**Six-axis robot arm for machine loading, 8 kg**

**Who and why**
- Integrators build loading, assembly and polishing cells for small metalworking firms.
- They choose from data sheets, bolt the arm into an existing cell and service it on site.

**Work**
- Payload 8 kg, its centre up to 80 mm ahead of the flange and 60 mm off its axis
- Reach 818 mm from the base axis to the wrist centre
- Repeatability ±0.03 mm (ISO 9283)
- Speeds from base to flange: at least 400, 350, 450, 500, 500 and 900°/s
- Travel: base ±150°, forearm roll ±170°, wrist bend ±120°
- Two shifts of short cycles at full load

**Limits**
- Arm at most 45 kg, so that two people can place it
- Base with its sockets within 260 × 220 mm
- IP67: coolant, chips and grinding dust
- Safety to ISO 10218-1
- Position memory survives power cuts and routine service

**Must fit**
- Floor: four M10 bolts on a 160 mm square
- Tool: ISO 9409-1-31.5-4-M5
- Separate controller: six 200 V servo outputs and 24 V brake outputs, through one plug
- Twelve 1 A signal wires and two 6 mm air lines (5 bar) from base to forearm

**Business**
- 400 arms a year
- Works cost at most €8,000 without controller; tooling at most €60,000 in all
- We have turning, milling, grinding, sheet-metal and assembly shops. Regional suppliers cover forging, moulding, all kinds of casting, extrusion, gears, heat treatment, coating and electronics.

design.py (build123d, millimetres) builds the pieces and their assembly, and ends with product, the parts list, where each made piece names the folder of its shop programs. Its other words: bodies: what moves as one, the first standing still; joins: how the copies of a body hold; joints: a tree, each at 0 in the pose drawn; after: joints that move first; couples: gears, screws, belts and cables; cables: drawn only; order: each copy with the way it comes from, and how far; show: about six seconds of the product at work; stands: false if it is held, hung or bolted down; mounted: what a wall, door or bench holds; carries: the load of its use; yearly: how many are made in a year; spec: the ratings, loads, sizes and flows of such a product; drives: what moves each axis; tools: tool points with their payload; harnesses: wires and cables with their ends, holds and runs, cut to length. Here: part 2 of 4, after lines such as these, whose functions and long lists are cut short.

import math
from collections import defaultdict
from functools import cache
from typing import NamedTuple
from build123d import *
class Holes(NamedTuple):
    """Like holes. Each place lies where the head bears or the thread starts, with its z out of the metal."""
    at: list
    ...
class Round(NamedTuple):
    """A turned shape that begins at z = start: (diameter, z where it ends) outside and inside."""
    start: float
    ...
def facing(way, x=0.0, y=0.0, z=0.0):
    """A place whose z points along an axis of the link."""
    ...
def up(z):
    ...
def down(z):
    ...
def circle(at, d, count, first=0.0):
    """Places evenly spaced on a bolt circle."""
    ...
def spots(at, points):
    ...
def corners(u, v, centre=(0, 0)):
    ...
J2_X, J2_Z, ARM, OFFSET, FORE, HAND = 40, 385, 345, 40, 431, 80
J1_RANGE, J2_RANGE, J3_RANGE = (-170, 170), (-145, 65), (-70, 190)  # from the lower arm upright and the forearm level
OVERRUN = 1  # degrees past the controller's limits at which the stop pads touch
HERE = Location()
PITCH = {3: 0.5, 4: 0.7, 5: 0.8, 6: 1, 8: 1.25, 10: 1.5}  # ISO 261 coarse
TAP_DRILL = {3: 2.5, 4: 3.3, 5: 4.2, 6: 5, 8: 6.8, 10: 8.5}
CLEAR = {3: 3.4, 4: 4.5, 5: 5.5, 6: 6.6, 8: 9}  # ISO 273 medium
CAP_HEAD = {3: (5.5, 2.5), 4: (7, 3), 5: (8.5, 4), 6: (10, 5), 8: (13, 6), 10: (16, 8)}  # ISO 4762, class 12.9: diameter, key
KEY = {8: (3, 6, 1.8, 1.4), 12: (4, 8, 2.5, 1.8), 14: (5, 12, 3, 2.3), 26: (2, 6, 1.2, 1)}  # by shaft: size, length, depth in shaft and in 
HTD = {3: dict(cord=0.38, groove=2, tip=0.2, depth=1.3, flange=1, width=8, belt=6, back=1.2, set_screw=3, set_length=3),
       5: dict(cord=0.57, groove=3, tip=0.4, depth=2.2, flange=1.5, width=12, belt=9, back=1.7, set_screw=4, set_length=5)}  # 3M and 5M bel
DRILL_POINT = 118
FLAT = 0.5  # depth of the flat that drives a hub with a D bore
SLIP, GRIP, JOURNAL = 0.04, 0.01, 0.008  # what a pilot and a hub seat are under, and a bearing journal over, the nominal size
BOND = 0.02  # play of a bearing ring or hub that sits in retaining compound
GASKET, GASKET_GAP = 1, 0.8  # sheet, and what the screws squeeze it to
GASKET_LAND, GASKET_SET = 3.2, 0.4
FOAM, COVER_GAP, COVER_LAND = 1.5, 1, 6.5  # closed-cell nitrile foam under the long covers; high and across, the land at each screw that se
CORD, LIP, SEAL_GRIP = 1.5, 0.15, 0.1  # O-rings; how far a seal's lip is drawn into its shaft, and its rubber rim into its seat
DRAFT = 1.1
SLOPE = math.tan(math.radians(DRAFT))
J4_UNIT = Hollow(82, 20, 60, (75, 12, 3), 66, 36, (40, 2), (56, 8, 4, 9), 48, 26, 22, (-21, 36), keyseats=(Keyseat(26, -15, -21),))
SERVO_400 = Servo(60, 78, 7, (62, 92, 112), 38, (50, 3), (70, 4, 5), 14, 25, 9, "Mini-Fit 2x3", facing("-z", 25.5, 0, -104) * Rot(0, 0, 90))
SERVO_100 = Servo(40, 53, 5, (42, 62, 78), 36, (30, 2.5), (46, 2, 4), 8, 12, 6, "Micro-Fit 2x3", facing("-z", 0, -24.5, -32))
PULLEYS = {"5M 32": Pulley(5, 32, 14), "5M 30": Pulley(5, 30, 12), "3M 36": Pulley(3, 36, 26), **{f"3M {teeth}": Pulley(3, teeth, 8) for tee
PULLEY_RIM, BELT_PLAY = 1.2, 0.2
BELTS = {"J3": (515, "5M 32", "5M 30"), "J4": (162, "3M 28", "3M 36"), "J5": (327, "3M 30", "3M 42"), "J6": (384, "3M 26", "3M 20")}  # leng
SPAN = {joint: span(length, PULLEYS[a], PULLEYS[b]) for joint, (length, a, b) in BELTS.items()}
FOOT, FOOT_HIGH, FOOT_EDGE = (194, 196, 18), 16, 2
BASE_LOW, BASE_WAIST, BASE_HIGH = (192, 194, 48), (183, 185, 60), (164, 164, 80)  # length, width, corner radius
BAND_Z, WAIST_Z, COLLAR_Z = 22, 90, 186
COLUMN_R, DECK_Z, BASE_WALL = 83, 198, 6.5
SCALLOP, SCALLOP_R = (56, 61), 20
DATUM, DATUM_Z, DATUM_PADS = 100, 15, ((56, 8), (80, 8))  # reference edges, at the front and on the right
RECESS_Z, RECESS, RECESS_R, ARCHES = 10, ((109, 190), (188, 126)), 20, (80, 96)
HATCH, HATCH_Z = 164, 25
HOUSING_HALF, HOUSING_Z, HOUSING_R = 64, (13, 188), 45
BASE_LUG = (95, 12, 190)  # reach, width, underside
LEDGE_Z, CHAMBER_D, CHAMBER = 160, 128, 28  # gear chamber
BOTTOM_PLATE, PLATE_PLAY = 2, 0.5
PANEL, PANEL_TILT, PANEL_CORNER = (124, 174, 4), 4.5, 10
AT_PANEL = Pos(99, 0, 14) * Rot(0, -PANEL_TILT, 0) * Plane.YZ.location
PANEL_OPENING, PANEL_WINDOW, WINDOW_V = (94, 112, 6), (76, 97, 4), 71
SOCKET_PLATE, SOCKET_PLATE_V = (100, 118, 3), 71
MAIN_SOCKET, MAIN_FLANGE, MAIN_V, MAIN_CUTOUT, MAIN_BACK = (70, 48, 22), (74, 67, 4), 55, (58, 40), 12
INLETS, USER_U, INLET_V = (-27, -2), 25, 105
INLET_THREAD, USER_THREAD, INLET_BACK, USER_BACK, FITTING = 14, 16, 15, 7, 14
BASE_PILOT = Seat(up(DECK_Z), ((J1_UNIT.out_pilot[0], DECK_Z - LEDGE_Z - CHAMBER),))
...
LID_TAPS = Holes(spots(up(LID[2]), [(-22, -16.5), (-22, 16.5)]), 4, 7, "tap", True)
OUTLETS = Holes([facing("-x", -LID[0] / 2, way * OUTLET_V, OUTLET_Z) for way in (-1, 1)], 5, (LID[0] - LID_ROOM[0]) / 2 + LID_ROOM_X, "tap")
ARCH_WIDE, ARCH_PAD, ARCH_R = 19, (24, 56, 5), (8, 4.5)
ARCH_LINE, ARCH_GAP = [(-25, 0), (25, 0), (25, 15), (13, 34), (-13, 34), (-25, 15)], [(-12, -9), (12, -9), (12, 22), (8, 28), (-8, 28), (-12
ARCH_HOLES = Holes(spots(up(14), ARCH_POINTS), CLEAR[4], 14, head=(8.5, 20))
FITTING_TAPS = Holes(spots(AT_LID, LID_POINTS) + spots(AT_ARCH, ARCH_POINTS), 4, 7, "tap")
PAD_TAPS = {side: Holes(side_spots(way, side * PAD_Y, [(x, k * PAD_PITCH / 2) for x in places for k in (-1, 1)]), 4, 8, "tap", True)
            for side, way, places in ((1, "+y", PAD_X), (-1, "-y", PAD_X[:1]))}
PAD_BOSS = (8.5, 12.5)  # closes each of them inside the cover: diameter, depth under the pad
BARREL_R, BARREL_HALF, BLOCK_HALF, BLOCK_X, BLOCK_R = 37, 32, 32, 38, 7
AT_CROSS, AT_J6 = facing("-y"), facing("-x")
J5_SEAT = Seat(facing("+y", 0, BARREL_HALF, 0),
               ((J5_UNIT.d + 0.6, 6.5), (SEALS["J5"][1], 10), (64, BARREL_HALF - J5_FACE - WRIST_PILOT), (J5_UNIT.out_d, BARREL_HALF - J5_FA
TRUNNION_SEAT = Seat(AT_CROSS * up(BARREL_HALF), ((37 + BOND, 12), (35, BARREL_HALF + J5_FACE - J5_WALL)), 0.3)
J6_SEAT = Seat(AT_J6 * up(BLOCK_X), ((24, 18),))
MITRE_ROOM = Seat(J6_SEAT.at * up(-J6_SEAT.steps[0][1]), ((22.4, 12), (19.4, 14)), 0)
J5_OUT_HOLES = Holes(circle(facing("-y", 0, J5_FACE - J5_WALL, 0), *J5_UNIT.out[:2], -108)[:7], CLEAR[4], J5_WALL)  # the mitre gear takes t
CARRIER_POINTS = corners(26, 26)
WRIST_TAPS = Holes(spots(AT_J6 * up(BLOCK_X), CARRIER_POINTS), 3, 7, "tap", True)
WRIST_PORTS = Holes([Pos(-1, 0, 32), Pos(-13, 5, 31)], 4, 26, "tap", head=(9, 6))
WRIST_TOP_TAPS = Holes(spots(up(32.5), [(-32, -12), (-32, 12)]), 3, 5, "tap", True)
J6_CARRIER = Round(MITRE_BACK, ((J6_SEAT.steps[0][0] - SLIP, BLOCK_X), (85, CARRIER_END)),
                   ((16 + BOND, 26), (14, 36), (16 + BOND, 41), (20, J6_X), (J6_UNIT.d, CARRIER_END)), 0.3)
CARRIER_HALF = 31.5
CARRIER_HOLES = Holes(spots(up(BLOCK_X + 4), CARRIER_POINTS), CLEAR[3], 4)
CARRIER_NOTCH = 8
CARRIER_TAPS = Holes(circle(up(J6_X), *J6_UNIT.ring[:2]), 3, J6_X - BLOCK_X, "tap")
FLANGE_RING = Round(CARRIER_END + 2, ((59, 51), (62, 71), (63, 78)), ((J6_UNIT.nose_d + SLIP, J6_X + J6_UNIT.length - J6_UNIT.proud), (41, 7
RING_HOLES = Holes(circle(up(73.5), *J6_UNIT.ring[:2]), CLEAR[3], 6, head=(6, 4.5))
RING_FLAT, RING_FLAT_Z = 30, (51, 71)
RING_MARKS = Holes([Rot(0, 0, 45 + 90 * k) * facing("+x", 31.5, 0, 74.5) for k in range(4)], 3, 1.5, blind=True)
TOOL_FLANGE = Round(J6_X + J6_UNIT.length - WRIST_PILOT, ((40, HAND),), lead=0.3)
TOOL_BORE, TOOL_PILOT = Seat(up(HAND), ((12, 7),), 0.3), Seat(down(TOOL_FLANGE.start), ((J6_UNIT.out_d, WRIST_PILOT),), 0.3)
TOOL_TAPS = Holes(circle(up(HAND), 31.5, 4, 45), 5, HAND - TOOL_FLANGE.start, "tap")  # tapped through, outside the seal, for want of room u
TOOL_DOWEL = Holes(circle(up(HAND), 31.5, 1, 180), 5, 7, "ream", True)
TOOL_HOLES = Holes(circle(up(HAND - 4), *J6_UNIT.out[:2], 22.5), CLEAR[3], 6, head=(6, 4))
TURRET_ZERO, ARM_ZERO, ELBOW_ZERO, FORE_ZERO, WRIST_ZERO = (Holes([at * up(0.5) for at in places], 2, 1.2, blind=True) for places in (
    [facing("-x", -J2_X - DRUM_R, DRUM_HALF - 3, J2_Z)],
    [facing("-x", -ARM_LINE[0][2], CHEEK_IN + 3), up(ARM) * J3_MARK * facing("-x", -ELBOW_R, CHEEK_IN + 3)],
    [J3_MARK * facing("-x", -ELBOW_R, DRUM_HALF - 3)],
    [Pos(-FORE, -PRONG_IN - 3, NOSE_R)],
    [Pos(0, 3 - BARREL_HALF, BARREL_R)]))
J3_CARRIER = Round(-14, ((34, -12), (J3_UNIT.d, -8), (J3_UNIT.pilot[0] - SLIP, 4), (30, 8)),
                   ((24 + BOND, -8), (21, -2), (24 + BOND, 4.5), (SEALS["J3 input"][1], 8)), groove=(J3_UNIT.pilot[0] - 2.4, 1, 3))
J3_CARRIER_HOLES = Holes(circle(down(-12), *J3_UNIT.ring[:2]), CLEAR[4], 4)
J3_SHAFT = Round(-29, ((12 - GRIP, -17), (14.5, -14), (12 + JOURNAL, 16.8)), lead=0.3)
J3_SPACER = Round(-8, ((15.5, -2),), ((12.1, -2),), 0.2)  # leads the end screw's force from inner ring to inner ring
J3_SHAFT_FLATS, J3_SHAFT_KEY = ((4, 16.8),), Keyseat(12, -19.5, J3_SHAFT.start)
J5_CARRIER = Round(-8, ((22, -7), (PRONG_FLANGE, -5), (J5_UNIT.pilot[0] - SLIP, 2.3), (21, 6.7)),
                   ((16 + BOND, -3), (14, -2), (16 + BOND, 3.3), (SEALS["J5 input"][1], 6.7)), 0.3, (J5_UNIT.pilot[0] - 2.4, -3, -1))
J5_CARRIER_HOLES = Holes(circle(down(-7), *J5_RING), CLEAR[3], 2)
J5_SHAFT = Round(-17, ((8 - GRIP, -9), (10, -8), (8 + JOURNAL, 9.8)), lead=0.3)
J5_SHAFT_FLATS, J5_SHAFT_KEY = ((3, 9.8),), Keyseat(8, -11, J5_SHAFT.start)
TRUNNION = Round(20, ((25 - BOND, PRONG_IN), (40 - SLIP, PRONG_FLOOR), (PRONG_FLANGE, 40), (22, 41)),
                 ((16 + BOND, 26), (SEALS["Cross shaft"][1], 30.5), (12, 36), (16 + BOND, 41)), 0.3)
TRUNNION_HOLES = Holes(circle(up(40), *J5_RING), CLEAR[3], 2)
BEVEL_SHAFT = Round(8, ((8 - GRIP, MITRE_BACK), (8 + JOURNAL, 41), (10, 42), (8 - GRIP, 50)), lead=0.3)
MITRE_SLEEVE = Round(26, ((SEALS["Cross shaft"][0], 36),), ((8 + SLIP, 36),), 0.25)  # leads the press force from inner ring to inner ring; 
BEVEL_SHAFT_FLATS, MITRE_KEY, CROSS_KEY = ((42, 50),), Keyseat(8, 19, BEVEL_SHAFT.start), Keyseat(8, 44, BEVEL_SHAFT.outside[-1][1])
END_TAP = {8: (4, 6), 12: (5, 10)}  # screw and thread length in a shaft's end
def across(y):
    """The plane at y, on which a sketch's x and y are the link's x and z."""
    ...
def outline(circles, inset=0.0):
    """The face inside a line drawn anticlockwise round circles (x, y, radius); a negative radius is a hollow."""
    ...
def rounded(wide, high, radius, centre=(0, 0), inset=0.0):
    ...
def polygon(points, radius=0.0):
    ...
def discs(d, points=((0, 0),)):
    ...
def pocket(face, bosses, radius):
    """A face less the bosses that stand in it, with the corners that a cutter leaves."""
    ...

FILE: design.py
def slab(sketch, y0, y1, mode=Mode.ADD):
    """Extrudes a side-view sketch from y0 to y1."""
    extrude(across(y0) * sketch, amount=abs(y1 - y0), dir=(0, y1 - y0, 0), mode=mode)


def post(at, d, length, mode=Mode.ADD, taper=0.0):
    """A round boss or bore that starts at each place; taper is its slope, narrowing away from there."""
    with Locations(*(at if isinstance(at, list) else [at])):
        if taper:
            Cone(d / 2, d / 2 - taper * length, length, align=(Align.CENTER, Align.CENTER, Align.MIN), mode=mode)
        else:
            Cylinder(d / 2, length, align=(Align.CENTER, Align.CENTER, Align.MIN), mode=mode)


def spun(points):
    """The solid that a half section of (radius, z) sweeps about z."""
    with BuildPart() as part:
        revolve(Plane.XZ * polygon(points), Axis.Z)
    return part.part


def contour(shape, inside=False):
    """The (radius, z) points along one side of a turned shape, with a lead-in on every outer corner."""
    steps, way = (shape.inside, -1) if inside else (shape.outside, 1)
    points, z = [], shape.start
    for k, (d, end) in enumerate(steps):
        drops = [way * (d - steps[n][0]) / 2 if 0 <= n < len(steps) else math.inf for n in (k - 1, k + 1)]
        first, last = (max(0, min(shape.lead, drop * 0.6)) if d else 0 for drop in drops)
        points += [(d / 2 - way * first, z), (d / 2, z + first)] if first else [(d / 2, z)]
        points += [(d / 2, end - last), (d / 2 - way * last, end)] if last else [(d / 2, end)]
        z = end
    return points


def turn(shape):
    """Revolves a turned shape into the part being built."""
    inner = contour(shape, True) if shape.inside else [(0, shape.start), (0, shape.outside[-1][1])]
    revolve(Plane.XZ * polygon(contour(shape) + inner[::-1]), Axis.Z)
    if shape.groove:
        root, z0, z1 = shape.groove
        revolve(Plane.XZ * polygon([(root / 2, z0), (root / 2 + 2, z0), (root / 2 + 2, z1), (root / 2, z1)]), Axis.Z, mode=Mode.SUBTRACT)


def turned(shape):
    with BuildPart() as part:
        turn(shape)
    return part.part


def drilled_depth(holes):
    """How deep the drill's full diameter goes: a tap and a reamer need room under their tips."""
    return holes.depth + holes.blind * {"drill": 0, "ream": 1, "tap": 3 * PITCH.get(holes.d, 0)}[holes.kind]


def drill_size(holes):
    return {"drill": holes.d, "ream": holes.d - 0.2, "tap": TAP_DRILL.get(holes.d)}[holes.kind]


def drill(*patterns):
    """Cuts patterns of holes in the part being built."""
    tools = []
    for holes in patterns:
        r, core, deep = holes.d / 2, drill_size(holes) / 2, drilled_depth(holes)
        if holes.head:
            points = [(0, holes.head[1]), (holes.head[0] / 2, holes.head[1]), (holes.head[0] / 2, 0), (r, 0)]
        else:
            points = [(0, 0), (holes.sink / 2, 0), (r, r - holes.sink / 2)] if holes.sink else [(0, 0), (r, 0)]
        points.append((r, -holes.depth))
        if deep > holes.depth:
            points += [(core, -holes.depth), (core, -deep)]
        tool = spun(points + [(0, -deep - holes.blind * core / math.tan(math.radians(DRILL_POINT / 2)))])
        tools += [at * tool for at in holes.at]
    add(tools, mode=Mode.SUBTRACT)


def bore(*seats):
    """Cuts stepped seats, each step with its lead-in, in the part being built."""
    for seat in seats:
        points, z = [(0, 0)], 0
        for d, depth in seat.steps:
            points += [(d / 2 + seat.lead, z), (d / 2, z - seat.lead)] if seat.lead else [(d / 2, z)]
            points.append((d / 2, -depth))
            z = -depth
        add(seat.at * spun(points + [(0, z)]), mode=Mode.SUBTRACT)


def stop_frames(stop):
    """The back of each stop pad in the drum's middle plane, z outward, and the way along x in which its lug lies."""
    radius, start = math.hypot(*stop.bolt), math.degrees(math.atan2(*stop.bolt))
    back = CAP_HEAD[STOP_BOLT][0] / 2 + STOP_FACE + stop.pad[2]
    return [(Rot(0, start + limit + way * OVERRUN, 0) * up(radius) * Rot(0, way * STOP_SKEW, 0) * Pos(way * back, 0, 0), way) for limit, way in zip(stop.swing, (-1, 1))]


def stop_pad_places(stop):
    return [at * Pos(0, DRUM_HALF - 0.2, 0) * Rot(0, 0, -way * DRAFT) * facing("-x" if way > 0 else "+x", y=stop.y - DRUM_HALF + 0.2) for at, way in stop_frames(stop)]


def drum(x, z, radius):
    """A joint's drum, drafted from its middle."""
    return facing("+y", x, 0, z) * spun([(0, -DRUM_HALF), (radius, -DRUM_HALF), (radius + SLOPE * DRUM_HALF, 0), (radius, DRUM_HALF), (0, DRUM_HALF)])


def stop_lugs(x, z, stop):
    """Adds the two lugs at the right end of a drum."""
    for at, way in stop_frames(stop):
        lug = across(DRUM_HALF - 0.2) * polygon([(way * u, v) for u, v in STOP_LUG][::-way])
        extrude(Pos(x, 0, z) * at * lug, amount=DRUM_HALF - 0.2, dir=(0, -1, 0), taper=-DRAFT)


def keyseat(*seats):
    """Mills keyseats into the shaft being built."""
    for seat in seats:
        size, _, deep, _ = KEY[seat.d]
        with BuildSketch(Plane.YZ.offset(seat.d / 2 - deep)) as slot:
            with Locations((0, (seat.root + seat.end) / 2)):
                SlotCenterToCenter(abs(seat.end - seat.root), size, rotation=90)
        extrude(slot.sketch, amount=size, mode=Mode.SUBTRACT)


def keyway(d, z0, z1):
    """Broaches the keyway for a shaft of d through the hub being built."""
    size, _, _, deep = KEY[d]
    with Locations((0, 0, z0)):
        Box(d / 2 + deep, size, z1 - z0, align=(Align.MIN, Align.CENTER, Align.MIN), mode=Mode.SUBTRACT)


def spigot_way(x, z):
    """The harness's way through a drum's left end and spigot, rounded at both mouths."""
    (d, length), edge = SPIGOT.inside[0], SPIGOT_MOUTH
    with BuildPart() as part:
        with BuildSketch(Plane.XZ):
            with BuildLine():
                Polyline((d / 2 + edge, -DRUM_END), (0, -DRUM_END), (0, length), (d / 2 + edge, length))
                RadiusArc((d / 2 + edge, -DRUM_END), (d / 2, edge - DRUM_END), edge)
                Line((d / 2, edge - DRUM_END), (d / 2, length - edge))
                RadiusArc((d / 2, length - edge), (d / 2 + edge, length), edge)
            make_face()
        revolve(axis=Axis.Z)
    return facing("-y", x, -DRUM_HALF, z) * part.part


def tie_hook(at, reach):
    """A bar from the right wall, with a knobbed finger along the harness."""
    with BuildPart() as part:
        post(Pos(at.position) * facing("+y", y=-TIE_BAR / 2), TIE_BAR, reach)
        post(at, *TIE_FINGER)
        post(at * up(TIE_FINGER[1]), *TIE_KNOB)
    return part.part


def dome(line, rows, y, side):
    """A cover's swell over an outline: rows of (inset, height) from the face at y."""
    with BuildPart() as part:
        loft([across(side * (y + high)) * line(COVER_SET + inset) for inset, high in rows])
    return part.part


# ================================================================ base
def scallops(grow=0.0):
    """The four hollows that clear the floor bolts."""
    size = 100
    with BuildPart() as part:
        for centre in corners(SCALLOP[0] + size / 2, SCALLOP[1] + size / 2):
            low, high = FOOT_HIGH - 3 * grow, DECK_Z + 1
            loft([up(z) * rounded(size, size, SCALLOP_R, centre, -grow - SLOPE * (z - FOOT_HIGH)) for z in (low, high)])
    return part.part


def recess_outline(inset=0.0):
    """The cross between the four feet."""
    with BuildSketch() as sketch:
        for wide, deep in RECESS:
            add(rounded(wide, deep, RECESS_R, inset=inset))
        fillet(sketch.vertices().sort_by_distance((0, 0, 0))[:4], 10 + inset)
    return sketch.sketch


def panel_outline():
    with BuildSketch() as sketch:
        Rectangle(*PANEL[:2], align=(Align.CENTER, Align.MIN))
        fillet(sketch.vertices().group_by(Axis.Y)[-1], HOUSING_R)
        fillet(sketch.vertices().group_by(Axis.Y)[0], PANEL_CORNER)
    return sketch.sketch


@cache
def base_skin():
    with BuildPart() as housing:
        with BuildSketch(Plane.YZ.offset(30)) as front:
            narrow = HOUSING_HALF - SLOPE * (HOUSING_Z[1] - HOUSING_Z[0])
            add(polygon([(-HOUSING_HALF, HOUSING_Z[0]), (HOUSING_HALF, HOUSING_Z[0]), (narrow, HOUSING_Z[1]), (-narrow, HOUSING_Z[1])]))
            fillet(front.vertices().group_by(Axis.Y)[-1], HOUSING_R)
        extrude(amount=COLUMN_R)
        split(bisect_by=Plane(AT_PANEL), keep=Keep.BOTTOM)
    with BuildPart() as part:
        loft([up(z) * rounded(*BASE_LOW, inset=SLOPE * (z - BAND_Z)) for z in (FOOT_HIGH - FOOT_EDGE, BAND_Z)])
        loft([up(BAND_Z) * rounded(*BASE_LOW), up(WAIST_Z) * rounded(*BASE_WAIST), up(COLLAR_Z) * rounded(*BASE_HIGH)])
        post(up(LEDGE_Z), 2 * COLUMN_R + 1, DECK_Z - LEDGE_Z, taper=SLOPE)
        add(scallops(), mode=Mode.SUBTRACT)
        add(housing.part)
        with BuildPart() as foot:
            extrude(up(FOOT_HIGH) * rounded(*FOOT), amount=FOOT_HIGH, dir=(0, 0, -1), taper=DRAFT)
            fillet(foot.edges().group_by(Axis.Z)[-1], FOOT_EDGE)
        extrude(Plane.YZ.offset(-DATUM) * rounded(*DATUM_PADS[0], 3, (0, DATUM_Z)), amount=8)
        slab(rounded(*DATUM_PADS[1], 3, (0, DATUM_Z)), DATUM, DATUM - 8)
        reach, wide, under = BASE_LUG
        slab(polygon([(COLUMN_R - 5, under - 4.5), (reach, under + 2), (reach, DECK_Z), (COLUMN_R - 5, DECK_Z)]), -wide / 2, wide / 2)
    return part.part


@cache
def base_room():
    share = (LEDGE_Z - 4 - BAND_Z) / (COLLAR_Z - BAND_Z)
    top = [low + (high - low) * share for low, high in zip(BASE_LOW, BASE_HIGH)]
    with BuildPart() as part:
        loft([up(HATCH_Z) * rounded(*BASE_LOW, inset=BASE_WALL), up(LEDGE_Z - 4) * rounded(*top, inset=BASE_WALL)])
        extrude(rounded(HATCH, HATCH, 10), amount=HATCH_Z)
        add(scallops(BASE_WALL), mode=Mode.SUBTRACT)
        extrude(AT_PANEL * rounded(*PANEL_OPENING, (0, WINDOW_V)), amount=-45)
        wide, high = EARTH_BOSS
        extrude(Pos(*EARTH_AT) * up(-EARTH_TAP.head[1]) * rounded(wide, 2 * wide, wide / 2 - 0.5, (0, wide / 2)), amount=high, mode=Mode.SUBTRACT)
    return part.part


@cache
def make_base():
    with BuildPart() as part:
        add(base_skin())
        add(base_room(), mode=Mode.SUBTRACT)
        with BuildSketch():
            add(recess_outline())
            Rectangle(ARCHES[0], 2 * DATUM + 10)
            Rectangle(2 * DATUM + 10, ARCHES[1])
        extrude(amount=RECESS_Z, mode=Mode.SUBTRACT)
        bore(BASE_CHAMBER, BASE_PILOT)
        slope = math.tan(math.radians(CHAMBER_LEAD[0]))
        post(up(LEDGE_Z), CHAMBER_D + 2 * slope * CHAMBER_LEAD[1], 2 * CHAMBER_LEAD[1], Mode.SUBTRACT, slope)
        extrude(up(STOP_FOOT_Z[0]) * stop_foot(), amount=DECK_Z - STOP_FOOT_Z[0], mode=Mode.SUBTRACT)
        drill(FLOOR_BOLTS, FLOOR_DOWELS, FLOOR_PIN, FLOOR_JACK, BOTTOM_TAPS, PANEL_TAPS, DECK_HOLES, LEDGE_TAPS, GREASE_PORTS, EARTH_TAP, BLOCK_TAPS)
    return part.part


def stop_foot(inset=0.0):
    return rounded(*STOP_FOOT, (STOP_FOOT_X, 0), inset)


def stop_tooth():
    """The block's tooth from above: each flank lies flat on a pad of the dog just past J1's limit."""
    angle, half = math.radians(180 - J1_RANGE[1] - OVERRUN), DOG_TOOTH / 2 + J1_PAD[2]
    flank = [(x, x * math.tan(angle) - half / math.cos(angle)) for x in (J1_PAD_AT[0] - J1_PAD[0] / 2 + 0.2, J1_PAD_AT[0] + J1_PAD[0] / 2 - 0.5)]
    return polygon([(x, -y) for x, y in flank] + flank[::-1])


def make_j1_stop_block():
    with BuildPart() as part:
        extrude(up(STOP_FOOT_Z[0]) * stop_foot(SLIP), amount=STOP_FOOT_Z[1] - STOP_FOOT_Z[0])
        extrude(up(STOP_FOOT_Z[1]) * stop_tooth(), amount=J1_PAD_AT[1] + J1_PAD[1] / 2 - STOP_FOOT_Z[1])
        drill(BLOCK_HOLES)
    return part.part


def dog_foot():
    inner, outer, angle = DOG_FOOT
    with BuildSketch() as sketch:
        Circle(outer)
        Circle(inner, mode=Mode.SUBTRACT)
        add(polygon([(0, 0), *[(-outer - 1, way * (outer + 1) * math.tan(math.radians(angle))) for way in (1, -1)]]), mode=Mode.INTERSECT)
        fillet([vertex for vertex in sketch.vertices() if abs(vertex.Y) > 1], 4)
    return sketch.sketch


def dog_tooth():
    (near, far, half), tip = DOG_RIB, J1_PAD_AT[0] - J1_PAD[0] / 2
    side = [(-tip, DOG_TOOTH / 2), (-near, DOG_TOOTH / 2), (-near, half), (-far, half)]
    with BuildSketch() as sketch:
        add(polygon(side + [(x, -y) for x, y in side[::-1]]))
        fillet(sketch.vertices().sort_by_distance((-near, 0, 0))[:2], 1.6)
    return sketch.sketch


def make_j1_stop_dog():
    with BuildPart() as part:
        extrude(up(DOG_Z) * dog_foot(), amount=-DOG_THICK)
        extrude(up(DOG_Z) * dog_tooth(), amount=J1_PAD_AT[1] - J1_PAD[1] / 2 - DOG_Z)
        drill(DOG_HOLES, DOG_PINS)
    return part.part


# ================================================================ turret
def turret_column(inset=0.0):
    """The round column, domed at the top and cut back on both sides to clear the cheeks."""
    radius, dome_r, low = COLUMN_R - inset, DOME_R - inset, TURRET_Z + TURRET_FLOOR if inset else SKIRT_Z[1]
    top = DOME_Z + math.sqrt(dome_r ** 2 - (DOME_R - COLUMN_R) ** 2)
    with BuildPart() as part:
        with BuildSketch(Plane.XZ):
            with BuildLine():
                Polyline((0, top), (0, low), (radius, low), (radius, DOME_Z))
                TangentArc((radius, DOME_Z), (0, top), tangent=(0, 1))
            make_face()
        revolve(axis=Axis.Z)
        with BuildSketch(Plane.YZ) as relief:
            add(polygon([(NECK_HALF - inset, SHELF_Z[0] - inset), (COLUMN_R + 5, SHELF_Z[1] - inset), (COLUMN_R + 5, top), (NECK_HALF - inset, top)]))
            fillet(relief.vertices().group_by(Axis.X)[0].sort_by(Axis.Y)[0], SHELF_R + inset)
            mirror(about=Plane.YZ)
        extrude(amount=COLUMN_R + 5, both=True, mode=Mode.SUBTRACT)
        rim = [edge for edge in part.edges() if edge.geom_type != GeomType.LINE and min(abs((edge @ t).Y) for t in (0, 0.5, 1)) > NECK_HALF - inset - 1]
        fillet(rim, TURRET_EDGE - inset / 2)
    return part.part

@cache
def turret_skin():
    with BuildPart() as legs:
        post(up(LEG_Z), 2 * (COLUMN_R - SKIRT), TURRET_Z - LEG_Z)
        post(up(LEG_Z), 2 * LEG_INNER, TURRET_Z - LEG_Z, Mode.SUBTRACT)
        Box(LEG_WIDE, 2 * COLUMN_R, 2 * TURRET_Z, mode=Mode.INTERSECT)
    with BuildPart() as part:
        add(turret_column())
        add(drum(-J2_X, J2_Z, DRUM_R))
        fillet(part.edges(Select.NEW), DRUM_BLEND)
        stop_lugs(-J2_X, J2_Z, J2_STOP)
        extrude(across(DRUM_HALF - 0.2) * polygon(STOP_WEB), amount=DRUM_HALF - NECK_HALF, dir=(0, -1, 0), taper=-DRAFT)
        post(up(TURRET_Z), 2 * (COLUMN_R - SKIRT), SKIRT_Z[1] - TURRET_Z)
        add(legs.part)
        for line, wide in ((FRONT_LUG, FRONT_LUG_WIDE), (FRONT_TIP, REAR_LUG_WIDE), (REAR_LUG, REAR_LUG_WIDE)):
            with BuildPart() as lug:
                slab(polygon(line), -wide / 2, wide / 2)
                fillet(lug.edges(), 2)
        for taps in SIDE_TAPS:
            post([at * up(-10) for at in taps.at], SIDE_BOSS, 10, taper=0.2)
        add(facing("-y", -J2_X, -DRUM_HALF, J2_Z) * turned(SPIGOT._replace(start=-2, inside=())))
    return part.part


@cache
def turret_room():
    ledge = J2_Y - J2_FLANGE - J2_LEDGE[1]
    with BuildPart() as part:
        add(turret_column(TURRET_WALL))
        post(facing("+y", -J2_X, ledge, J2_Z), 2 * DRUM_R, DRUM_HALF, Mode.SUBTRACT)
        add(tie_hook(TURRET_HOOK, COLUMN_R), mode=Mode.SUBTRACT)
        extrude(AT_DOOR * up(EARTH_RIB_W[0]) * rounded(*EARTH_RIB), amount=EARTH_RIB_W[1] - EARTH_RIB_W[0], mode=Mode.SUBTRACT)
        post([at * down(0) for taps in SIDE_TAPS for at in taps.at], *SIDE_CUP, Mode.SUBTRACT)
        post(facing("-y", -J2_X, ledge, J2_Z), DRUM_ROOM, ledge + DRUM_HALF - DRUM_END)
        post(facing("+y", -J2_X, ledge, J2_Z), J2_LEDGE[0], DRUM_HALF - ledge)
        add(spigot_way(-J2_X, J2_Z))
        post(up(TURRET_Z), TURRET_HOLE, TURRET_FLOOR)
        extrude(AT_DOOR * up(-TURRET_WALL) * rounded(*DOOR, inset=-2 * DOOR_FLAT), amount=TURRET_WALL + DOOR_HIGH, mode=Mode.SUBTRACT)
        post([at * down(0) for at in DOOR_TAPS.at], *DOOR_BOSS, Mode.SUBTRACT)
        extrude(AT_DOOR * rounded(*DOOR, inset=DOOR_WAY), amount=-DOOR_BOSS[1] - 1)
    return part.part


@cache
def make_turret():
    with BuildPart() as part:
        add(turret_skin())
        add(turret_room(), mode=Mode.SUBTRACT)
        extrude(AT_DOOR * rounded(*DOOR, inset=-DOOR_FLAT), amount=DOOR_HIGH + 1, mode=Mode.SUBTRACT)
        bore(J2_SEAT, TURRET_PILOT)
        drill(J2_TAPS, TURRET_TAPS, SKIRT_TAPS, *SIDE_TAPS, DOOR_TAPS, TURRET_EARTHS, TURRET_ZERO)
    return part.part


def turret_cover_skin():
    """What the dome loses to the cover's face."""
    with BuildPart() as part:
        add(AT_DOOR.inverse() * turret_column())
        extrude(rounded(*DOOR), amount=DOOR_HIGH + 1, taper=2 * DRAFT, mode=Mode.INTERSECT)
    return part.part


def make_turret_cover():
    with BuildPart() as part:
        add(turret_cover_skin())
        drill(DOOR_HOLES)
    return part.part


# ================================================================ lower arm
def arm_outline(inset=0.0):
    return outline(ARM_LINE, inset)


@cache
def arm_skin(side):
    """One cheek with its half of the web, drafted toward the middle."""
    with BuildPart() as part:
        slab(arm_outline(-2 * WEB_BLEND - 10), side * CHEEK_IN, side * CHEEK_OUT)
        extrude(across(side * CHEEK_IN) * outline(WEB_LINE), amount=CHEEK_IN, dir=(0, -side, 0), taper=DRAFT)
        root = part.faces().filter_by(Axis.Y).sort_by(Axis.Y)[1].inner_wires()[0]
        fillet(root.edges(), WEB_BLEND)
        extrude(across(side * CHEEK_OUT) * arm_outline(), amount=CHEEK_OUT, dir=(0, -side, 0), taper=DRAFT, mode=Mode.INTERSECT)
        flanks = defaultdict(list)
        for face in part.faces():
            for edge in face.edges():
                flanks[edge].append(face.normal_at(edge @ 0.5))
        fillet([edge for edge, (a, b) in flanks.items() if 1 < abs((edge @ 0.5).Y) < CHEEK_OUT - 1 and a.dot(b) < 0.98], CHEEK_EDGE)
    return part.part


def cheek_pocket():
    """The tray under an arm cover."""
    return pocket(arm_outline(CHEEK_WALL), [discs(ARM_BOSS, ARM_POINTS), discs(2 * ARM_HUB)], POCKET_R)


def motor_window():
    return rounded(*MOTOR_WINDOW, (J3_MOTOR_X, J3_MOTOR_Z))


@cache
def arm_room(side):
    """The tray and the hollow of the web, as cast."""
    with BuildPart() as part:
        slab(cheek_pocket(), side * CHEEK_FLOOR, side * CHEEK_OUT)
        if side > 0:
            post([at * down(0) for at in STOP_TAPS.at], *STOP_BOSS, Mode.SUBTRACT)
            slab(outline(WEB_ROOM), 0, CHEEK_IN)
            slab(discs(WEB_BOSS, WEB_POINTS + WEB_DOWELS), 0, CHEEK_IN, Mode.SUBTRACT)
            post([at * down(0) for at in J3_PLATE_TAPS.at], ARM_BOSS, 16, Mode.SUBTRACT)
        else:
            post([at * down(0) for at in BRIDGE_TAPS.at], ARM_BOSS, 10, Mode.SUBTRACT)
            post(CHEEK_SEATS[1].at * up(-10), CHEEK_BOSS[0], 20, Mode.SUBTRACT)
            post([seat.at for seat in CHEEK_SEATS], CHEEK_BOSS[0] - 7, CHEEK_OUT - CHEEK_BOSS[1])
            slab(arm_outline(CHEEK_WALL + ARM_BOSS), -CHEEK_BOSS[1], -CHEEK_OUT)
            slab(outline(WEB_ROOM), -WEB_FLANGE, -CHEEK_FLOOR)
        slab(motor_window(), 0, side * CHEEK_FLOOR)
    return part.part.solids().sort_by(SortBy.VOLUME)[-1]


@cache
def make_lower_arm():
    with BuildPart() as part:
        add(arm_skin(1))
        add(arm_room(1), mode=Mode.SUBTRACT)
        slab(discs(HUB_BOSS[0]), CHEEK_OUT, HUB_BOSS[1])
        bore(HUB_SEAT, J3_BORE)
        drill(HUB_HOLES, J3_HOLES, J3_PLATE_TAPS, ARM_TAPS[1], WEB_TAPS, WEB_PINS, STOP_TAPS, ARM_ZERO)
    return part.part


def dowel_slot():
    (x0, z0), (x1, z1) = WEB_DOWELS
    with BuildSketch() as sketch:
        with Locations((x1, z1)):
            SlotCenterToCenter(DOWEL_SLOT, WEB_PINS.d, rotation=math.degrees(math.atan2(z1 - z0, x1 - x0)))
    return sketch.sketch


@cache
def make_support_cheek():
    with BuildPart() as part:  # it parts from the lower arm in the middle of the web
        add(arm_skin(-1))
        add(arm_room(-1), mode=Mode.SUBTRACT)
        bore(*CHEEK_SEATS)
        drill(ARM_TAPS[-1], WEB_HOLES, CHEEK_PIN, BRIDGE_TAPS)
        slab(dowel_slot(), 0, -WEB_PINS.depth, Mode.SUBTRACT)
    return part.part


def arm_cover_skin(side):
    return dome(arm_outline, ARM_CROWN, CHEEK_OUT + COVER_GAP, side)


def arm_cover_room(side):
    with BuildPart() as part:
        add(dome(arm_outline, ARM_LINING, CHEEK_OUT + COVER_GAP, side))
        post(ARM_TAPS[side].at, ARM_BOSS, 16, Mode.SUBTRACT, taper=-0.1)
    return part.part


@cache
def make_arm_cover(side):
    with BuildPart() as part:
        add(arm_cover_skin(side))
        add(arm_cover_room(side), mode=Mode.SUBTRACT)
        post(ARM_TAPS[side].at, COVER_LAND, COVER_GAP)
        drill(ARM_COVER_HOLES[side])
    return part.part


# ================================================================ elbow
def hood_section(bottom, top, half, fullness, inset=0.0):
    """A rounded section of the elbow, a little narrower toward its top."""
    middle, high, count = (top + bottom) / 2, (top - bottom) / 2 - inset, 24
    points = []
    for k in range(count):
        c, s = math.sin(2 * math.pi * k / count), -math.cos(2 * math.pi * k / count)
        reach = (abs(c) ** fullness + abs(s) ** fullness) ** (-1 / fullness)
        points.append(((half - inset) * c * reach * (1 - HOOD_TAPER * (fullness - 2) / 2 * max(0, s * reach) ** 2), middle + high * s * reach))
    with BuildSketch() as sketch:
        with BuildLine():
            Spline(*points, periodic=True)
        make_face()
    return sketch.sketch


def hood(rows, inset=0.0):
    with BuildPart() as part:
        sections = [Pos(x, 0, 0) * Rot(0, -tilt, 0) * Plane.YZ.location * hood_section(*section, inset) for x, tilt, *section in rows]
        loft(sections[:-2])
        loft(sections[-3:])
    return part.part


@cache
def elbow_skin():
    with BuildPart() as lugs:
        stop_lugs(0, 0, J3_STOP)
        split(bisect_by=Plane((NOSE_X + 0.2, 0, 0), z_dir=(1, -SLOPE, 0)))
    with BuildPart() as part:
        add(hood(HOOD))
        post(facing("+x", NOSE_X, 0, OFFSET), NECK_D, 20)
        fillet(part.edges(Select.NEW), NOSE_BLEND)
        add(drum(0, 0, ELBOW_R))
        fillet(part.edges(Select.NEW), ELBOW_BLEND)
        add(lugs.part)
        post(spots(down(LOAD_Z[1]), LOAD_POINTS), LOAD_BOSS, LOAD_Z[1] - LOAD_Z[0], taper=-0.08)
        x, y = LOAD_POINTS[0]
        slab(rounded(LOAD_RIB, 20, 2, (x, LOAD_Z[1] - 10.2)), y, -y)
        add(facing("-y", 0, -DRUM_HALF, 0) * turned(SPIGOT._replace(start=-2, inside=())))
    return part.part


@cache
def elbow_room():
    with BuildPart() as part:
        add(hood(HOOD[1:], ELBOW_WALL))
        post(facing("-y", 0, J3_FACE, 0), -2 * (J4_X + J4_WALL) - 2, J3_FACE + DRUM_HALF - DRUM_END)
        post(facing("+y", 0, J3_FACE - J3_WALL, 0), J3_CUP, DRUM_HALF, Mode.SUBTRACT)
        post(facing("+x", J4_X + J4_WALL, 0, OFFSET), *J4_BELT_ROOM)
        post(facing("+x", J4_X + J4_WALL, 0, OFFSET), J4_UNIT.pilot_d + 2, 2)
        add(spigot_way(0, 0))
        post(spots(up(LOAD_Z[0] + 3), LOAD_POINTS), LOAD_BOSS - 1, 30, Mode.SUBTRACT)
        post(ELBOW_PLUG.at[0] * up(-ELBOW_PLUG.depth), 26, 10, Mode.SUBTRACT)
        for at in CAP_TAPS.at:
            extrude(at * up(1) * rounded(2 * CAP_BOSS, CAP_BOSS, CAP_BOSS / 2 - 0.5, (math.copysign(CAP_BOSS / 2 + 1, at.position.Y), 0)), amount=-16, mode=Mode.SUBTRACT)
        post([at * down(0) for at in J4_PLATE_TAPS.at], ARM_BOSS, 20, Mode.SUBTRACT)
        add(tie_hook(ELBOW_HOOK, J3_FACE), mode=Mode.SUBTRACT)
    return part.part.solids().sort_by(SortBy.VOLUME)[-1]


def zero_mark():
    """The floor of the notch across the seam of J4, from the reducer's face."""
    return facing("+x", ZERO_MARK_R, 0, J4_X - NOSE_X) * rounded(*ZERO_MARK)


@cache
def make_elbow_housing():
    with BuildPart() as part:
        add(elbow_skin())
        add(elbow_room(), mode=Mode.SUBTRACT)
        bore(J3_SEAT, J4_SEAT)
        extrude(AT_J4 * zero_mark(), amount=3, mode=Mode.SUBTRACT)
        drill(J3_OUT_HOLES, J4_TAPS, J4_PLATE_TAPS, CAP_TAPS, LOAD_TAPS, ELBOW_PLUG, ELBOW_ZERO)
    return part.part


def elbow_cap_skin():
    with BuildPart() as part:
        loft([up(z) * hood_section(*section) for z, *section in CAP])
    return part.part


def elbow_cap_room():
    with BuildPart() as part:
        loft([up(z) * hood_section(*section) for z, *section in CAP_LINING])
        post(spots(up(-1), CAP_POINTS), CAP_BOSS + 1, 34, Mode.SUBTRACT, taper=-0.05)
    return part.part


def cap_notches():
    with BuildSketch() as sketch:
        with Locations(*[(u + math.copysign(CAP_NOTCH / 2, u), v) for u, v in CAP_POINTS]):
            SlotCenterToCenter(CAP_NOTCH, CAP_NOTCH)
    return sketch.sketch


@cache
def make_elbow_cap():
    with BuildPart() as part:
        add(elbow_cap_skin())
        add(elbow_cap_room(), mode=Mode.SUBTRACT)
        extrude(up(CAP_SEAT) * cap_notches(), amount=CAP[-1][0], mode=Mode.SUBTRACT)
        drill(CAP_HOLES)
    return part.part


# ================================================================ forearm
def fore_outline(inset=0.0, line=FORE_LINE):
    """The forearm from the side; its tail corners keep their radius as the outline shrinks."""
    x, z, radius = line[-1]
    top = [*line[:-1], (x - 1.2 * max(inset, 0), z - 0.35 * max(inset, 0), radius + inset)]
    return outline([(-FORE, 0, NOSE_R), *[(x, -z, r) for x, z, r in top], *top[::-1]], inset)


def fork_gap(grow=0.0):
    """The room between the prongs, seen from the side."""
    with BuildSketch() as sketch:
        far = -FORE - 2 * NOSE_R
        add(polygon([(far, CROTCH[0][1]), *[(x + 1.4 * grow, z) for x, z in CROTCH], (far, CROTCH[-1][1])]))
        fillet([vertex for vertex in sketch.vertices() if abs(vertex.Y) < CROTCH[-1][1] - 1], 20 - grow)
    return sketch.sketch


def prong_pocket():
    return pocket(fore_outline(FORE_WALL), [discs(FORE_BOSS, FORE_POINTS)], 4.2)


@cache
def forearm_skin():
    with BuildPart() as part:
        post(facing("-x", STUB_X, 0, 0), TUBE_D, FORE_THROAT, taper=0.06)
        Box(2 * FORE, 2 * FORE_HALF, TUBE_D + 1, mode=Mode.INTERSECT)
        for y in (-FORE_HALF, FORE_HALF):
            loft([across(0) * fore_outline(-FORE_CROWN[0], FORE_RIDGE), across(y / 2) * fore_outline(-FORE_CROWN[1], FORE_FLANK), across(y) * fore_outline()])
        post(facing("+x", STUB_X, 0, 0), TUBE_D, FORE_X - STUB_X)
        add(facing("+x", FORE_X, 0, 0) * turned(Round(-2, ((NECK_PILOT, FORE_SPIGOT),))))
    return part.part


@cache
def forearm_room():
    with BuildPart() as part:
        slab(fore_outline(FORE_WALL), -PRONG_IN, PRONG_IN)
        with BuildSketch(Plane.YZ.offset(STUB_X)):
            Circle(FORE_ROOM / 2 - 0.4)
            Rectangle(2 * PRONG_IN, FORE_ROOM, mode=Mode.INTERSECT)
        extrude(amount=-80)
        slab(fork_gap(FORE_WALL), -FORE_HALF, FORE_HALF, Mode.SUBTRACT)
        extrude(AT_USER * rounded(*USER_PLATE[:2], 5), amount=-USER_PAD, mode=Mode.SUBTRACT)
        add(tie_hook(FORE_HOOK, FORE_HALF), mode=Mode.SUBTRACT)
        post([at * up(-ACCESS_TAPS.depth) for at in ACCESS_TAPS.at], *ACCESS_BOSS, Mode.SUBTRACT)
        post(facing("+x", STUB_X, 0, 0), FORE_BORE, FORE_X - STUB_X + FORE_SPIGOT)
        for side in (-1, 1):
            slab(outline(FORE_WINDOW), side * PRONG_IN, side * PRONG_FLOOR)
            slab(prong_pocket(), side * PRONG_FLOOR, side * FORE_HALF)
    return part.part


@cache
def make_forearm():
    with BuildPart() as part:
        add(forearm_skin())
        slab(fork_gap(), -PRONG_IN, PRONG_IN, Mode.SUBTRACT)
        add(forearm_room(), mode=Mode.SUBTRACT)
        post(facing("+x", STUB_X, 0, 0), FORE_ROOM, FORE_X - FORE_FLANGE - STUB_X, Mode.SUBTRACT)
        extrude(AT_USER * rounded(*USER_PLATE[:2], 5, inset=-1), amount=5, mode=Mode.SUBTRACT)
        bore(*PRONG_BORES.values(), USER_BORE)
        extrude(up(FORE_DENT_Z) * rounded(*FORE_DENT), amount=5, mode=Mode.SUBTRACT)
        drill(FORE_HOLES, FORE_PIN, ACCESS_TAPS, FORE_PORT, FORE_DENT_TAPS, FORE_ZERO, USER_TAPS, *PRONG_HOLES.values(), *FORE_TAPS.values(), *FORE_PLATE_TAPS.values())
    return part.part


def cover_pads(side):
    """The raised pads of a forearm cover: (length along the arm, height, corner radius, centre)."""
    plain = [(PAD[1], PAD[0], PAD[1] / 2 - 0.5, (x, 0)) for x in PAD_X]
    return plain if side > 0 else [plain[0], (*ARCH_PAD, (PAD_X[1], 0)), (LID[0] + 3, LID[1] + 3, LID_R + 1.5, (LID_X, 0))]


def forearm_cover_skin(side, stock=0.0):
    with BuildPart() as part:
        add(dome(fore_outline, FORE_COVER, FORE_HALF + COVER_GAP, side))
        for pad in cover_pads(side):
            loft([across(side * (PAD_Y + high)) * rounded(*pad, inset=high / 4) for high in (-6, stock)])
    return part.part


def forearm_cover_room(side):
    with BuildPart() as part:
        add(dome(fore_outline, FORE_LINING, FORE_HALF + COVER_GAP, side))
        post(FORE_TAPS[side].at, FORE_BOSS, 9, Mode.SUBTRACT, taper=-0.15)
    return part.part


def pad_bosses(side):
    d, deep = PAD_BOSS
    with BuildPart() as part:
        post([at * up(-deep) for at in PAD_TAPS[side].at], d, deep - 3, taper=-SLOPE)
    return part.part


def pulley_rooms(side):
    joint = "J5" if side > 0 else "J6"
    with BuildSketch() as sketch:
        for size, x in zip(BELTS[joint][1:], (SPAN[joint] - FORE, -FORE)):
            add(discs(round(PULLEYS[size].d) + PULLEY_ROOM[0], [(x, 0)]))
        if side > 0:
            add(discs(ENCODER_ROOM, [(SPAN["J6"] - FORE, 0)]))
    return sketch.sketch


@cache
def make_forearm_cover(side):
    with BuildPart() as part:
        add(forearm_cover_skin(side))
        add(forearm_cover_room(side), mode=Mode.SUBTRACT)
        slab(pulley_rooms(side), side * FORE_HALF, side * PULLEY_ROOM[1], Mode.SUBTRACT)
        if side < 0:
            extrude(AT_LID * rounded(*LID_WINDOW, (LID_ROOM_X, 0)), amount=-8, mode=Mode.SUBTRACT)
            drill(FITTING_TAPS)
        add(pad_bosses(side))
        post(FORE_TAPS[side].at, COVER_LAND, COVER_GAP)
        drill(FORE_COVER_HOLES[side], PAD_TAPS[side])
    return part.part


# ================================================================ wrist
@cache
def wrist_skin(stock=0.0):
    """The barrel and the square block in front of it, drafted from the middle."""
    half = BARREL_HALF + stock
    middle, top = BARREL_R + SLOPE * BARREL_HALF, BLOCK_HALF + SLOPE * BARREL_HALF
    with BuildPart() as part:
        add(AT_CROSS * spun([(0, -half), (middle - SLOPE * half, -half), (middle, 0), (middle - SLOPE * half, half), (0, half)]))
        with BuildSketch(Plane.YZ) as block:
            side = CARRIER_HALF
            add(polygon([(0, -top), (side, -BLOCK_HALF), (side, BLOCK_HALF), (0, top), (-side, BLOCK_HALF), (-side, -BLOCK_HALF)]))
            fillet([vertex for vertex in block.vertices() if abs(vertex.X) > 1], BLOCK_R)
        extrude(amount=-BLOCK_X)
    return part.part


@cache
def make_wrist_housing():
    with BuildPart() as part:
        add(wrist_skin())
        bore(J5_SEAT, TRUNNION_SEAT, J6_SEAT, MITRE_ROOM)
        drill(J5_OUT_HOLES, WRIST_TAPS, WRIST_PORTS, WRIST_TOP_TAPS, WRIST_ZERO)
    return part.part

@cache
def make_j6_carrier():
    with BuildPart() as part:
        turn(J6_CARRIER)
        extrude(rounded(2 * CARRIER_HALF, 2 * CARRIER_HALF, BLOCK_R), amount=HAND, mode=Mode.INTERSECT)
        extrude(up(CARRIER_HOLES.at[0].position.Z) * carrier_notches(), amount=CARRIER_NOTCH, mode=Mode.SUBTRACT)
        drill(CARRIER_HOLES, CARRIER_TAPS)
    return part.part


def carrier_notches():
    """The corners that are cut back for the screw heads."""
    with BuildSketch() as sketch:
        with Locations(*corners(*[v + CARRIER_NOTCH for v in CARRIER_POINTS[-1]])):
            RectangleRounded(3 * CARRIER_NOTCH, 3 * CARRIER_NOTCH, CARRIER_NOTCH / 2 + 0.2)
    return sketch.sketch


@cache
def make_flange_ring():
    with BuildPart() as part:
        turn(FLANGE_RING)
        with Locations(*circle(up(sum(RING_FLAT_Z) / 2), 2 * RING_FLAT, 4)):
            Box(5, 30, RING_FLAT_Z[1] - RING_FLAT_Z[0], align=(Align.MIN, Align.CENTER, Align.CENTER), mode=Mode.SUBTRACT)
        drill(RING_HOLES, RING_MARKS)
    return part.part


@cache
def make_tool_flange():
    with BuildPart() as part:
        turn(TOOL_FLANGE)
        bore(TOOL_BORE, TOOL_PILOT)
        drill(TOOL_TAPS, TOOL_DOWEL, TOOL_HOLES)
    return part.part


# ================================================================ fittings on the forearm
@cache
def make_air_lid():
    with BuildPart() as part:
        extrude(rounded(*LID[:2], LID_R), amount=LID[2])
        fillet(part.edges().group_by(Axis.Z)[-1], LID_EDGE)
        extrude(rounded(*LID_ROOM, (LID_ROOM_X, 0)), amount=LID[2] - LID_WALL, mode=Mode.SUBTRACT)
        drill(LID_HOLES, LID_TAPS, OUTLETS)
    return part.part


def arch_outline():
    with BuildSketch() as sketch:
        add(polygon(ARCH_LINE))
        fillet([vertex for vertex in sketch.vertices() if vertex.Y > 1], ARCH_R[0])
        add(polygon(ARCH_GAP, ARCH_R[1]), mode=Mode.SUBTRACT)
    return sketch.sketch


@cache
def make_cable_arch():
    with BuildPart() as part:
        extrude(Plane.YZ * arch_outline(), amount=ARCH_WIDE / 2, both=True)
        drill(ARCH_HOLES)
    return part.part


# ================================================================ turned pieces of the drives
@cache
def make_j1_motor_plate():
    with BuildPart() as part:
        turn(J1_PLATE)
        bore(J1_MOTOR_SEAT)
        drill(J1_MOTOR_TAPS, J1_PLATE_HOLES, BRACKET_TAPS)
    return part.part


def tooth_gaps(teeth):
    """The gaps between involute teeth of 20 degrees."""
    pitch_r = MODULE * teeth / 2
    base_r, root_r, tip_r = pitch_r * math.cos(math.radians(20)), pitch_r - 1.25 * MODULE, pitch_r + 1.2 * MODULE

    def flank(r, way):
        roll = [math.tan(a) - a for a in (math.acos(min(base_r / r, 1)), math.radians(20))]
        half = (math.pi * MODULE / 2 + BACKLASH) / (2 * pitch_r) + roll[0] - roll[1]
        return r * math.cos(half), way * r * math.sin(half)

    with BuildSketch() as gap:
        with BuildLine():
            for way in (-1, 1):
                ThreePointArc(*[flank(r, way) for r in (root_r, pitch_r, tip_r)])
            for r in (root_r, tip_r):
                Line(flank(r, -1), flank(r, 1))
        make_face()
    with BuildSketch() as sketch:
        with PolarLocations(0, teeth):
            add(gap.sketch)
    return sketch.sketch


@cache
def make_j1_gear():
    with BuildPart() as part:
        turn(J1_GEAR)
        extrude(tooth_gaps(GEAR_TEETH), amount=J1_GEAR.outside[0][1], dir=(0, 0, 1), mode=Mode.SUBTRACT)
        drill(GEAR_HOLES)
    return part.part


@cache
def make_j1_pinion():
    (_, first), (_, last) = J1_PINION.outside
    with BuildPart() as part:
        turn(J1_PINION)
        extrude(up(first) * tooth_gaps(PINION_TEETH), amount=last - first, dir=(0, 0, 1), mode=Mode.SUBTRACT)
        drill(PINION_TAP)
        keyway(SERVO_400.shaft_d, J1_PINION.start, last)
    return part.part


def make_j1_guide_tube():
    return turned(J1_TUBE)


def make_j4_guide_tube():
    return turned(J4_TUBE)


def make_j3_bearing_spacer():
    return turned(J3_SPACER)


@cache
def make_mitre_shaft_sleeve():
    return turned(MITRE_SLEEVE)


@cache
def make_seal_sleeve():
    return turned(SEAL_SLEEVE)


@cache
def make_j2_motor_housing():
    with BuildPart() as part:
        turn(J2_HOUSING)
        add(up(J2_FRONT) * make_ring(*WINDING_ROOM), mode=Mode.SUBTRACT)
        drill(J2_HOUSING_HOLES, J2_HOUSING_TAPS, CORE_TAP)
    return part.part


@cache
def make_j2_end_shield():
    with BuildPart() as part:
        turn(J2_SHIELD)
        drill(SHIELD_HOLES, SHIELD_TAPS, SHIELD_LEADS)
    return part.part


def end_tap(shape):
    """The thread for the screw that clamps a wave generator on its shaft."""
    d, z = shape.outside[-1]
    return Holes([up(z)], *END_TAP[round(d)], "tap", True)


def flat_x(shape):
    return round(shape.outside[-1][0]) / 2 - FLAT


def shaft(shape, flats, *keyseats):
    with BuildPart() as part:
        turn(shape)
        for z0, z1 in flats:
            with Locations((flat_x(shape), 0, z0)):
                Box(2 * FLAT, 10, z1 - z0, align=(Align.MIN, Align.CENTER, Align.MIN), mode=Mode.SUBTRACT)
        keyseat(*keyseats)
        if flats:
            drill(end_tap(shape))
    return part.part


def make_j2_rotor_shaft():
    return shaft(J2_SHAFT, J2_SHAFT_FLATS)


def make_j3_input_shaft():
    return shaft(J3_SHAFT, J3_SHAFT_FLATS, J3_SHAFT_KEY)


def make_j5_input_shaft():
    return shaft(J5_SHAFT, J5_SHAFT_FLATS, J5_SHAFT_KEY)


@cache
def make_bevel_shaft():
    return shaft(BEVEL_SHAFT, BEVEL_SHAFT_FLATS, MITRE_KEY)


def make_cross_shaft():
    return shaft(BEVEL_SHAFT, (), MITRE_KEY, CROSS_KEY)


def make_j3_carrier():
    with BuildPart() as part:
        turn(J3_CARRIER)
        drill(J3_CARRIER_HOLES)
    return part.part


def make_j5_carrier():
    with BuildPart() as part:
        turn(J5_CARRIER)
        drill(J5_CARRIER_HOLES)
    return part.part


def make_trunnion():
    with BuildPart() as part:
        turn(TRUNNION)
        drill(TRUNNION_HOLES)
    return part.part


def neck_groove(z):
    wide, deep = NECK_GROOVE
    with BuildSketch(Plane.XY.offset(z)) as ring:
        Circle((NECK_O_RING + CORD + wide) / 2)
        Circle((NECK_O_RING + CORD - wide) / 2, mode=Mode.SUBTRACT)
    extrude(ring.sketch, amount=-deep, mode=Mode.SUBTRACT)


def make_roll_hub():
    with BuildPart() as part:
        turn(ROLL_HUB)
        neck_groove(HUB_END)
        extrude(zero_mark(), amount=3, mode=Mode.SUBTRACT)
        drill(ROLL_HUB_HOLES, ROLL_HUB_TAPS, HUB_PIN, HUB_PORT)
    return part.part


def make_neck():
    with BuildPart() as part:
        turn(NECK)
        neck_groove(NECK_END)
        drill(NECK_HOLES, *NECK_PINS)
    return part.part


def pulley_blank(pulley):
    form = HTD[pulley.pitch]
    return Round(0, ((round(pulley.d) + 2 * PULLEY_RIM, form["flange"]), (pulley.d, form["width"])), ((pulley.bore + BOND, form["width"]),), 0.3)


def pulley_tap(pulley):
    """The thread for a set screw, which ends below the roots of the grooves: on the key if there is room, else a quarter turn on, on the shaft. The thin rim of J4 has none."""
    form, wall, (size, _, sunk, _) = HTD[pulley.pitch], (pulley.d - pulley.bore) / 2, KEY[pulley.bore]
    spare = wall - form["depth"] - form["set_length"]
    if spare > 0:
        at = Rot(0, 0, 0 if spare > size - sunk else 90) * facing("+x", pulley.d / 2, 0, (form["flange"] + form["width"]) / 2)
        return Holes([at], form["set_screw"], wall + 1, "tap")


@cache
def make_pulley(size):
    """A timing pulley with one flange: the two of a belt face opposite ways."""
    pulley = PULLEYS[size]
    form = HTD[pulley.pitch]
    half, tip = form["groove"] / 2, form["tip"]
    with BuildPart() as part:
        turn(pulley_blank(pulley))
        with BuildSketch(Plane.XY.offset(form["flange"])):
            with PolarLocations(pulley.d / 2, pulley.teeth, 180 / pulley.teeth):
                SlotOverall(2 * form["depth"], form["groove"])
            with PolarLocations(pulley.mouth, pulley.teeth, 180 / pulley.teeth):
                Polygon((-tip, tip - half), (tip, -tip - half), (2 * tip, 0), (tip, tip + half), (-tip, half - tip), align=None)
        extrude(amount=form["width"], mode=Mode.SUBTRACT)
        if pulley_tap(pulley):
            drill(pulley_tap(pulley))
        keyway(pulley.bore, 0, form["width"])
    return part.part


# ================================================================ sheet pieces and gaskets
def cut_out(face, *holes):
    with BuildSketch() as sketch:
        add(face)
        for hole in holes:
            add(hole, mode=Mode.SUBTRACT)
    return sketch.sketch


def sheet(flat, thickness, *holes):
    with BuildPart() as part:
        extrude(flat, amount=thickness, dir=(0, 0, 1))
        if holes:
            drill(*holes)
    return part.part


def bottom_plate_flat():
    return cut_out(recess_outline(PLATE_PLAY), discs(CLEAR[4], BOTTOM_POINTS))


def make_bottom_plate():
    return sheet(bottom_plate_flat(), BOTTOM_PLATE, CLAMP_TAPS)


def rear_panel_flat():
    return cut_out(panel_outline(), discs(CLEAR[4], PANEL_POINTS), rounded(*PANEL_WINDOW, (0, WINDOW_V)))


def make_rear_panel():
    return sheet(rear_panel_flat(), PANEL[2], SOCKET_PLATE_TAPS)


def socket_plate_flat():
    return cut_out(rounded(*SOCKET_PLATE[:2], 4, (0, SOCKET_PLATE_V)), discs(CLEAR[4], SOCKET_PLATE_POINTS), rounded(*MAIN_CUTOUT, 2, (0, MAIN_V)),
                   discs(INLET_THREAD + 0.4, [(u, INLET_V) for u in INLETS]), discs(USER_THREAD + 0.4, [(USER_U, INLET_V)]))


def make_socket_plate():
    return sheet(socket_plate_flat(), SOCKET_PLATE[2], MAIN_TAPS)


def user_plate_flat():
    return cut_out(rounded(*USER_PLATE[:2], 5), discs(CLEAR[3], USER_POINTS), discs(USER_THREAD + 0.4))


def make_user_plate():
    return sheet(user_plate_flat(), USER_PLATE[2])


def turret_plate_flat():
    return cut_out(rounded(*SIDE_PLATE[:2], 4), discs(CLEAR[8], [(x, z - SIDE_PLATE_Z) for x, z in SIDE_POINTS]))


@cache
def make_turret_plate():
    return sheet(turret_plate_flat(), SIDE_PLATE[2])


def slots(d, points, angle=0):
    with BuildSketch() as sketch:
        with Locations(*points):
            SlotCenterToCenter(SLOT, d, rotation=angle)
    return sketch.sketch


def j3_motor_plate_flat():
    return cut_out(rounded(*J3_PLATE[:2], 7), discs(SERVO_400.pilot[0] + 0.3), slots(CLEAR[5], J3_PLATE_POINTS, 90))


def make_j3_motor_plate():
    return sheet(j3_motor_plate_flat(), J3_PLATE[2], J3_MOTOR_TAPS)


def motor_plate_flat():
    return cut_out(polygon(MOTOR_PLATE_LINE, 4), discs(SERVO_100.pilot[0] + 0.3), slots(CLEAR[4], MOTOR_EARS))


@cache
def make_motor_plate():
    return sheet(motor_plate_flat(), MOTOR_PLATE, MOTOR_TAPS)


def tie_bridge_flat():
    with BuildSketch() as sketch:
        add(rounded(*BRIDGE[:2], 5))
        Rectangle(*BRIDGE_FINGER, align=(Align.CENTER, Align.MIN))
        add(rounded(*BRIDGE_HEAD, 2, (0, BRIDGE_FINGER[1])))
        add(discs(CLEAR[4], [(way * BRIDGE_HOLES / 2, 0) for way in (-1, 1)]), mode=Mode.SUBTRACT)
    return sketch.sketch


@cache
def make_tie_bridge():
    return sheet(tie_bridge_flat(), BRIDGE[2])


def bracket_leg(top):
    """The hanging leg as (y, z) points from z = top: a seat for the board, then a tab for the harness tie."""
    (left, right), tab, head = BRACKET_Y, BRACKET_TAB[0] / 2, BRACKET_HEAD[0] / 2
    neck, end = -BRACKET_TAB[1], -BRACKET_TAB[1] - BRACKET_HEAD[1]
    return [(left, top), (left, -BRACKET_LEG), (-tab, -BRACKET_LEG), (-tab, neck), (-head, neck), (-head, end),
            (head, end), (head, neck), (tab, neck), (tab, -BRACKET_LEG), (right, -BRACKET_LEG), (right, top)]


def make_harness_bracket():
    knee = BRACKET_SHEET + BRACKET_BEND
    with BuildPart() as part:
        with BuildSketch(across(BRACKET_Y[1])):
            with Locations((knee, -knee)):
                Circle(knee)
                Circle(BRACKET_BEND, mode=Mode.SUBTRACT)
                Rectangle(knee, knee, align=(Align.MAX, Align.MIN), mode=Mode.INTERSECT)
            with Locations((knee, 0)):
                Rectangle(BRACKET_FOOT - knee, BRACKET_SHEET, align=(Align.MIN, Align.MAX))
        extrude(amount=BRACKET_Y[1] - BRACKET_Y[0])
        extrude(Plane.YZ * polygon(bracket_leg(-knee)), amount=BRACKET_SHEET, dir=(1, 0, 0))
        drill(Holes(spots(HERE, BRACKET_POINTS), CLEAR[4], BRACKET_SHEET), BOARD_TAPS)
    return part.part


@cache
def make_skirt():
    with BuildPart() as part:
        with BuildSketch(Plane.XZ.rotated((0, 0, SKIRT_GAP / 2 - 90))):
            with Locations((COLUMN_R, SKIRT_Z[0])):
                Rectangle(SKIRT, SKIRT_Z[1] - SKIRT_Z[0] - SKIRT_PLAY, align=(Align.MAX, Align.MIN))
        revolve(axis=Axis.Z, revolution_arc=180 - SKIRT_GAP)
        drill(Holes([at * up(2 * SKIRT) for at in SKIRT_TAPS.at if at.position.X > 0], CLEAR[4], 3 * SKIRT))
    return part.part


def gasket_flat(face, opening, points, hole=CLEAR[4]):
    """A gasket that keeps a land round each screw."""
    lands = discs(hole + 2 * GASKET_LAND, points)
    with BuildSketch() as sketch:
        add(face)
        add(opening, mode=Mode.SUBTRACT)
        add(lands)
        add(discs(hole, points), mode=Mode.SUBTRACT)
    return sketch.sketch


def make_bottom_gasket():
    return sheet(gasket_flat(recess_outline(PLATE_PLAY), recess_outline(8), BOTTOM_POINTS), GASKET)


def make_panel_gasket():
    return sheet(gasket_flat(panel_outline(), rounded(*PANEL_OPENING, (0, WINDOW_V), -2), PANEL_POINTS), GASKET)


def make_socket_gasket():
    return sheet(gasket_flat(rounded(*SOCKET_PLATE[:2], 4, (0, SOCKET_PLATE_V)), rounded(*PANEL_WINDOW, (0, WINDOW_V)), SOCKET_PLATE_POINTS), GASKET)


@cache
def make_arm_gasket():
    return sheet(gasket_flat(arm_outline(GASKET_SET), arm_outline(CHEEK_WALL), ARM_POINTS, COVER_LAND), FOAM)


def make_cap_gasket():
    return sheet(gasket_flat(hood_section(*CAP[0][1:], GASKET_SET), hood_section(*CAP[0][1:], ELBOW_WALL), CAP_POINTS), GASKET)


@cache
def make_forearm_gasket():
    return sheet(gasket_flat(fore_outline(GASKET_SET), fore_outline(FORE_WALL), FORE_POINTS, COVER_LAND), FOAM)
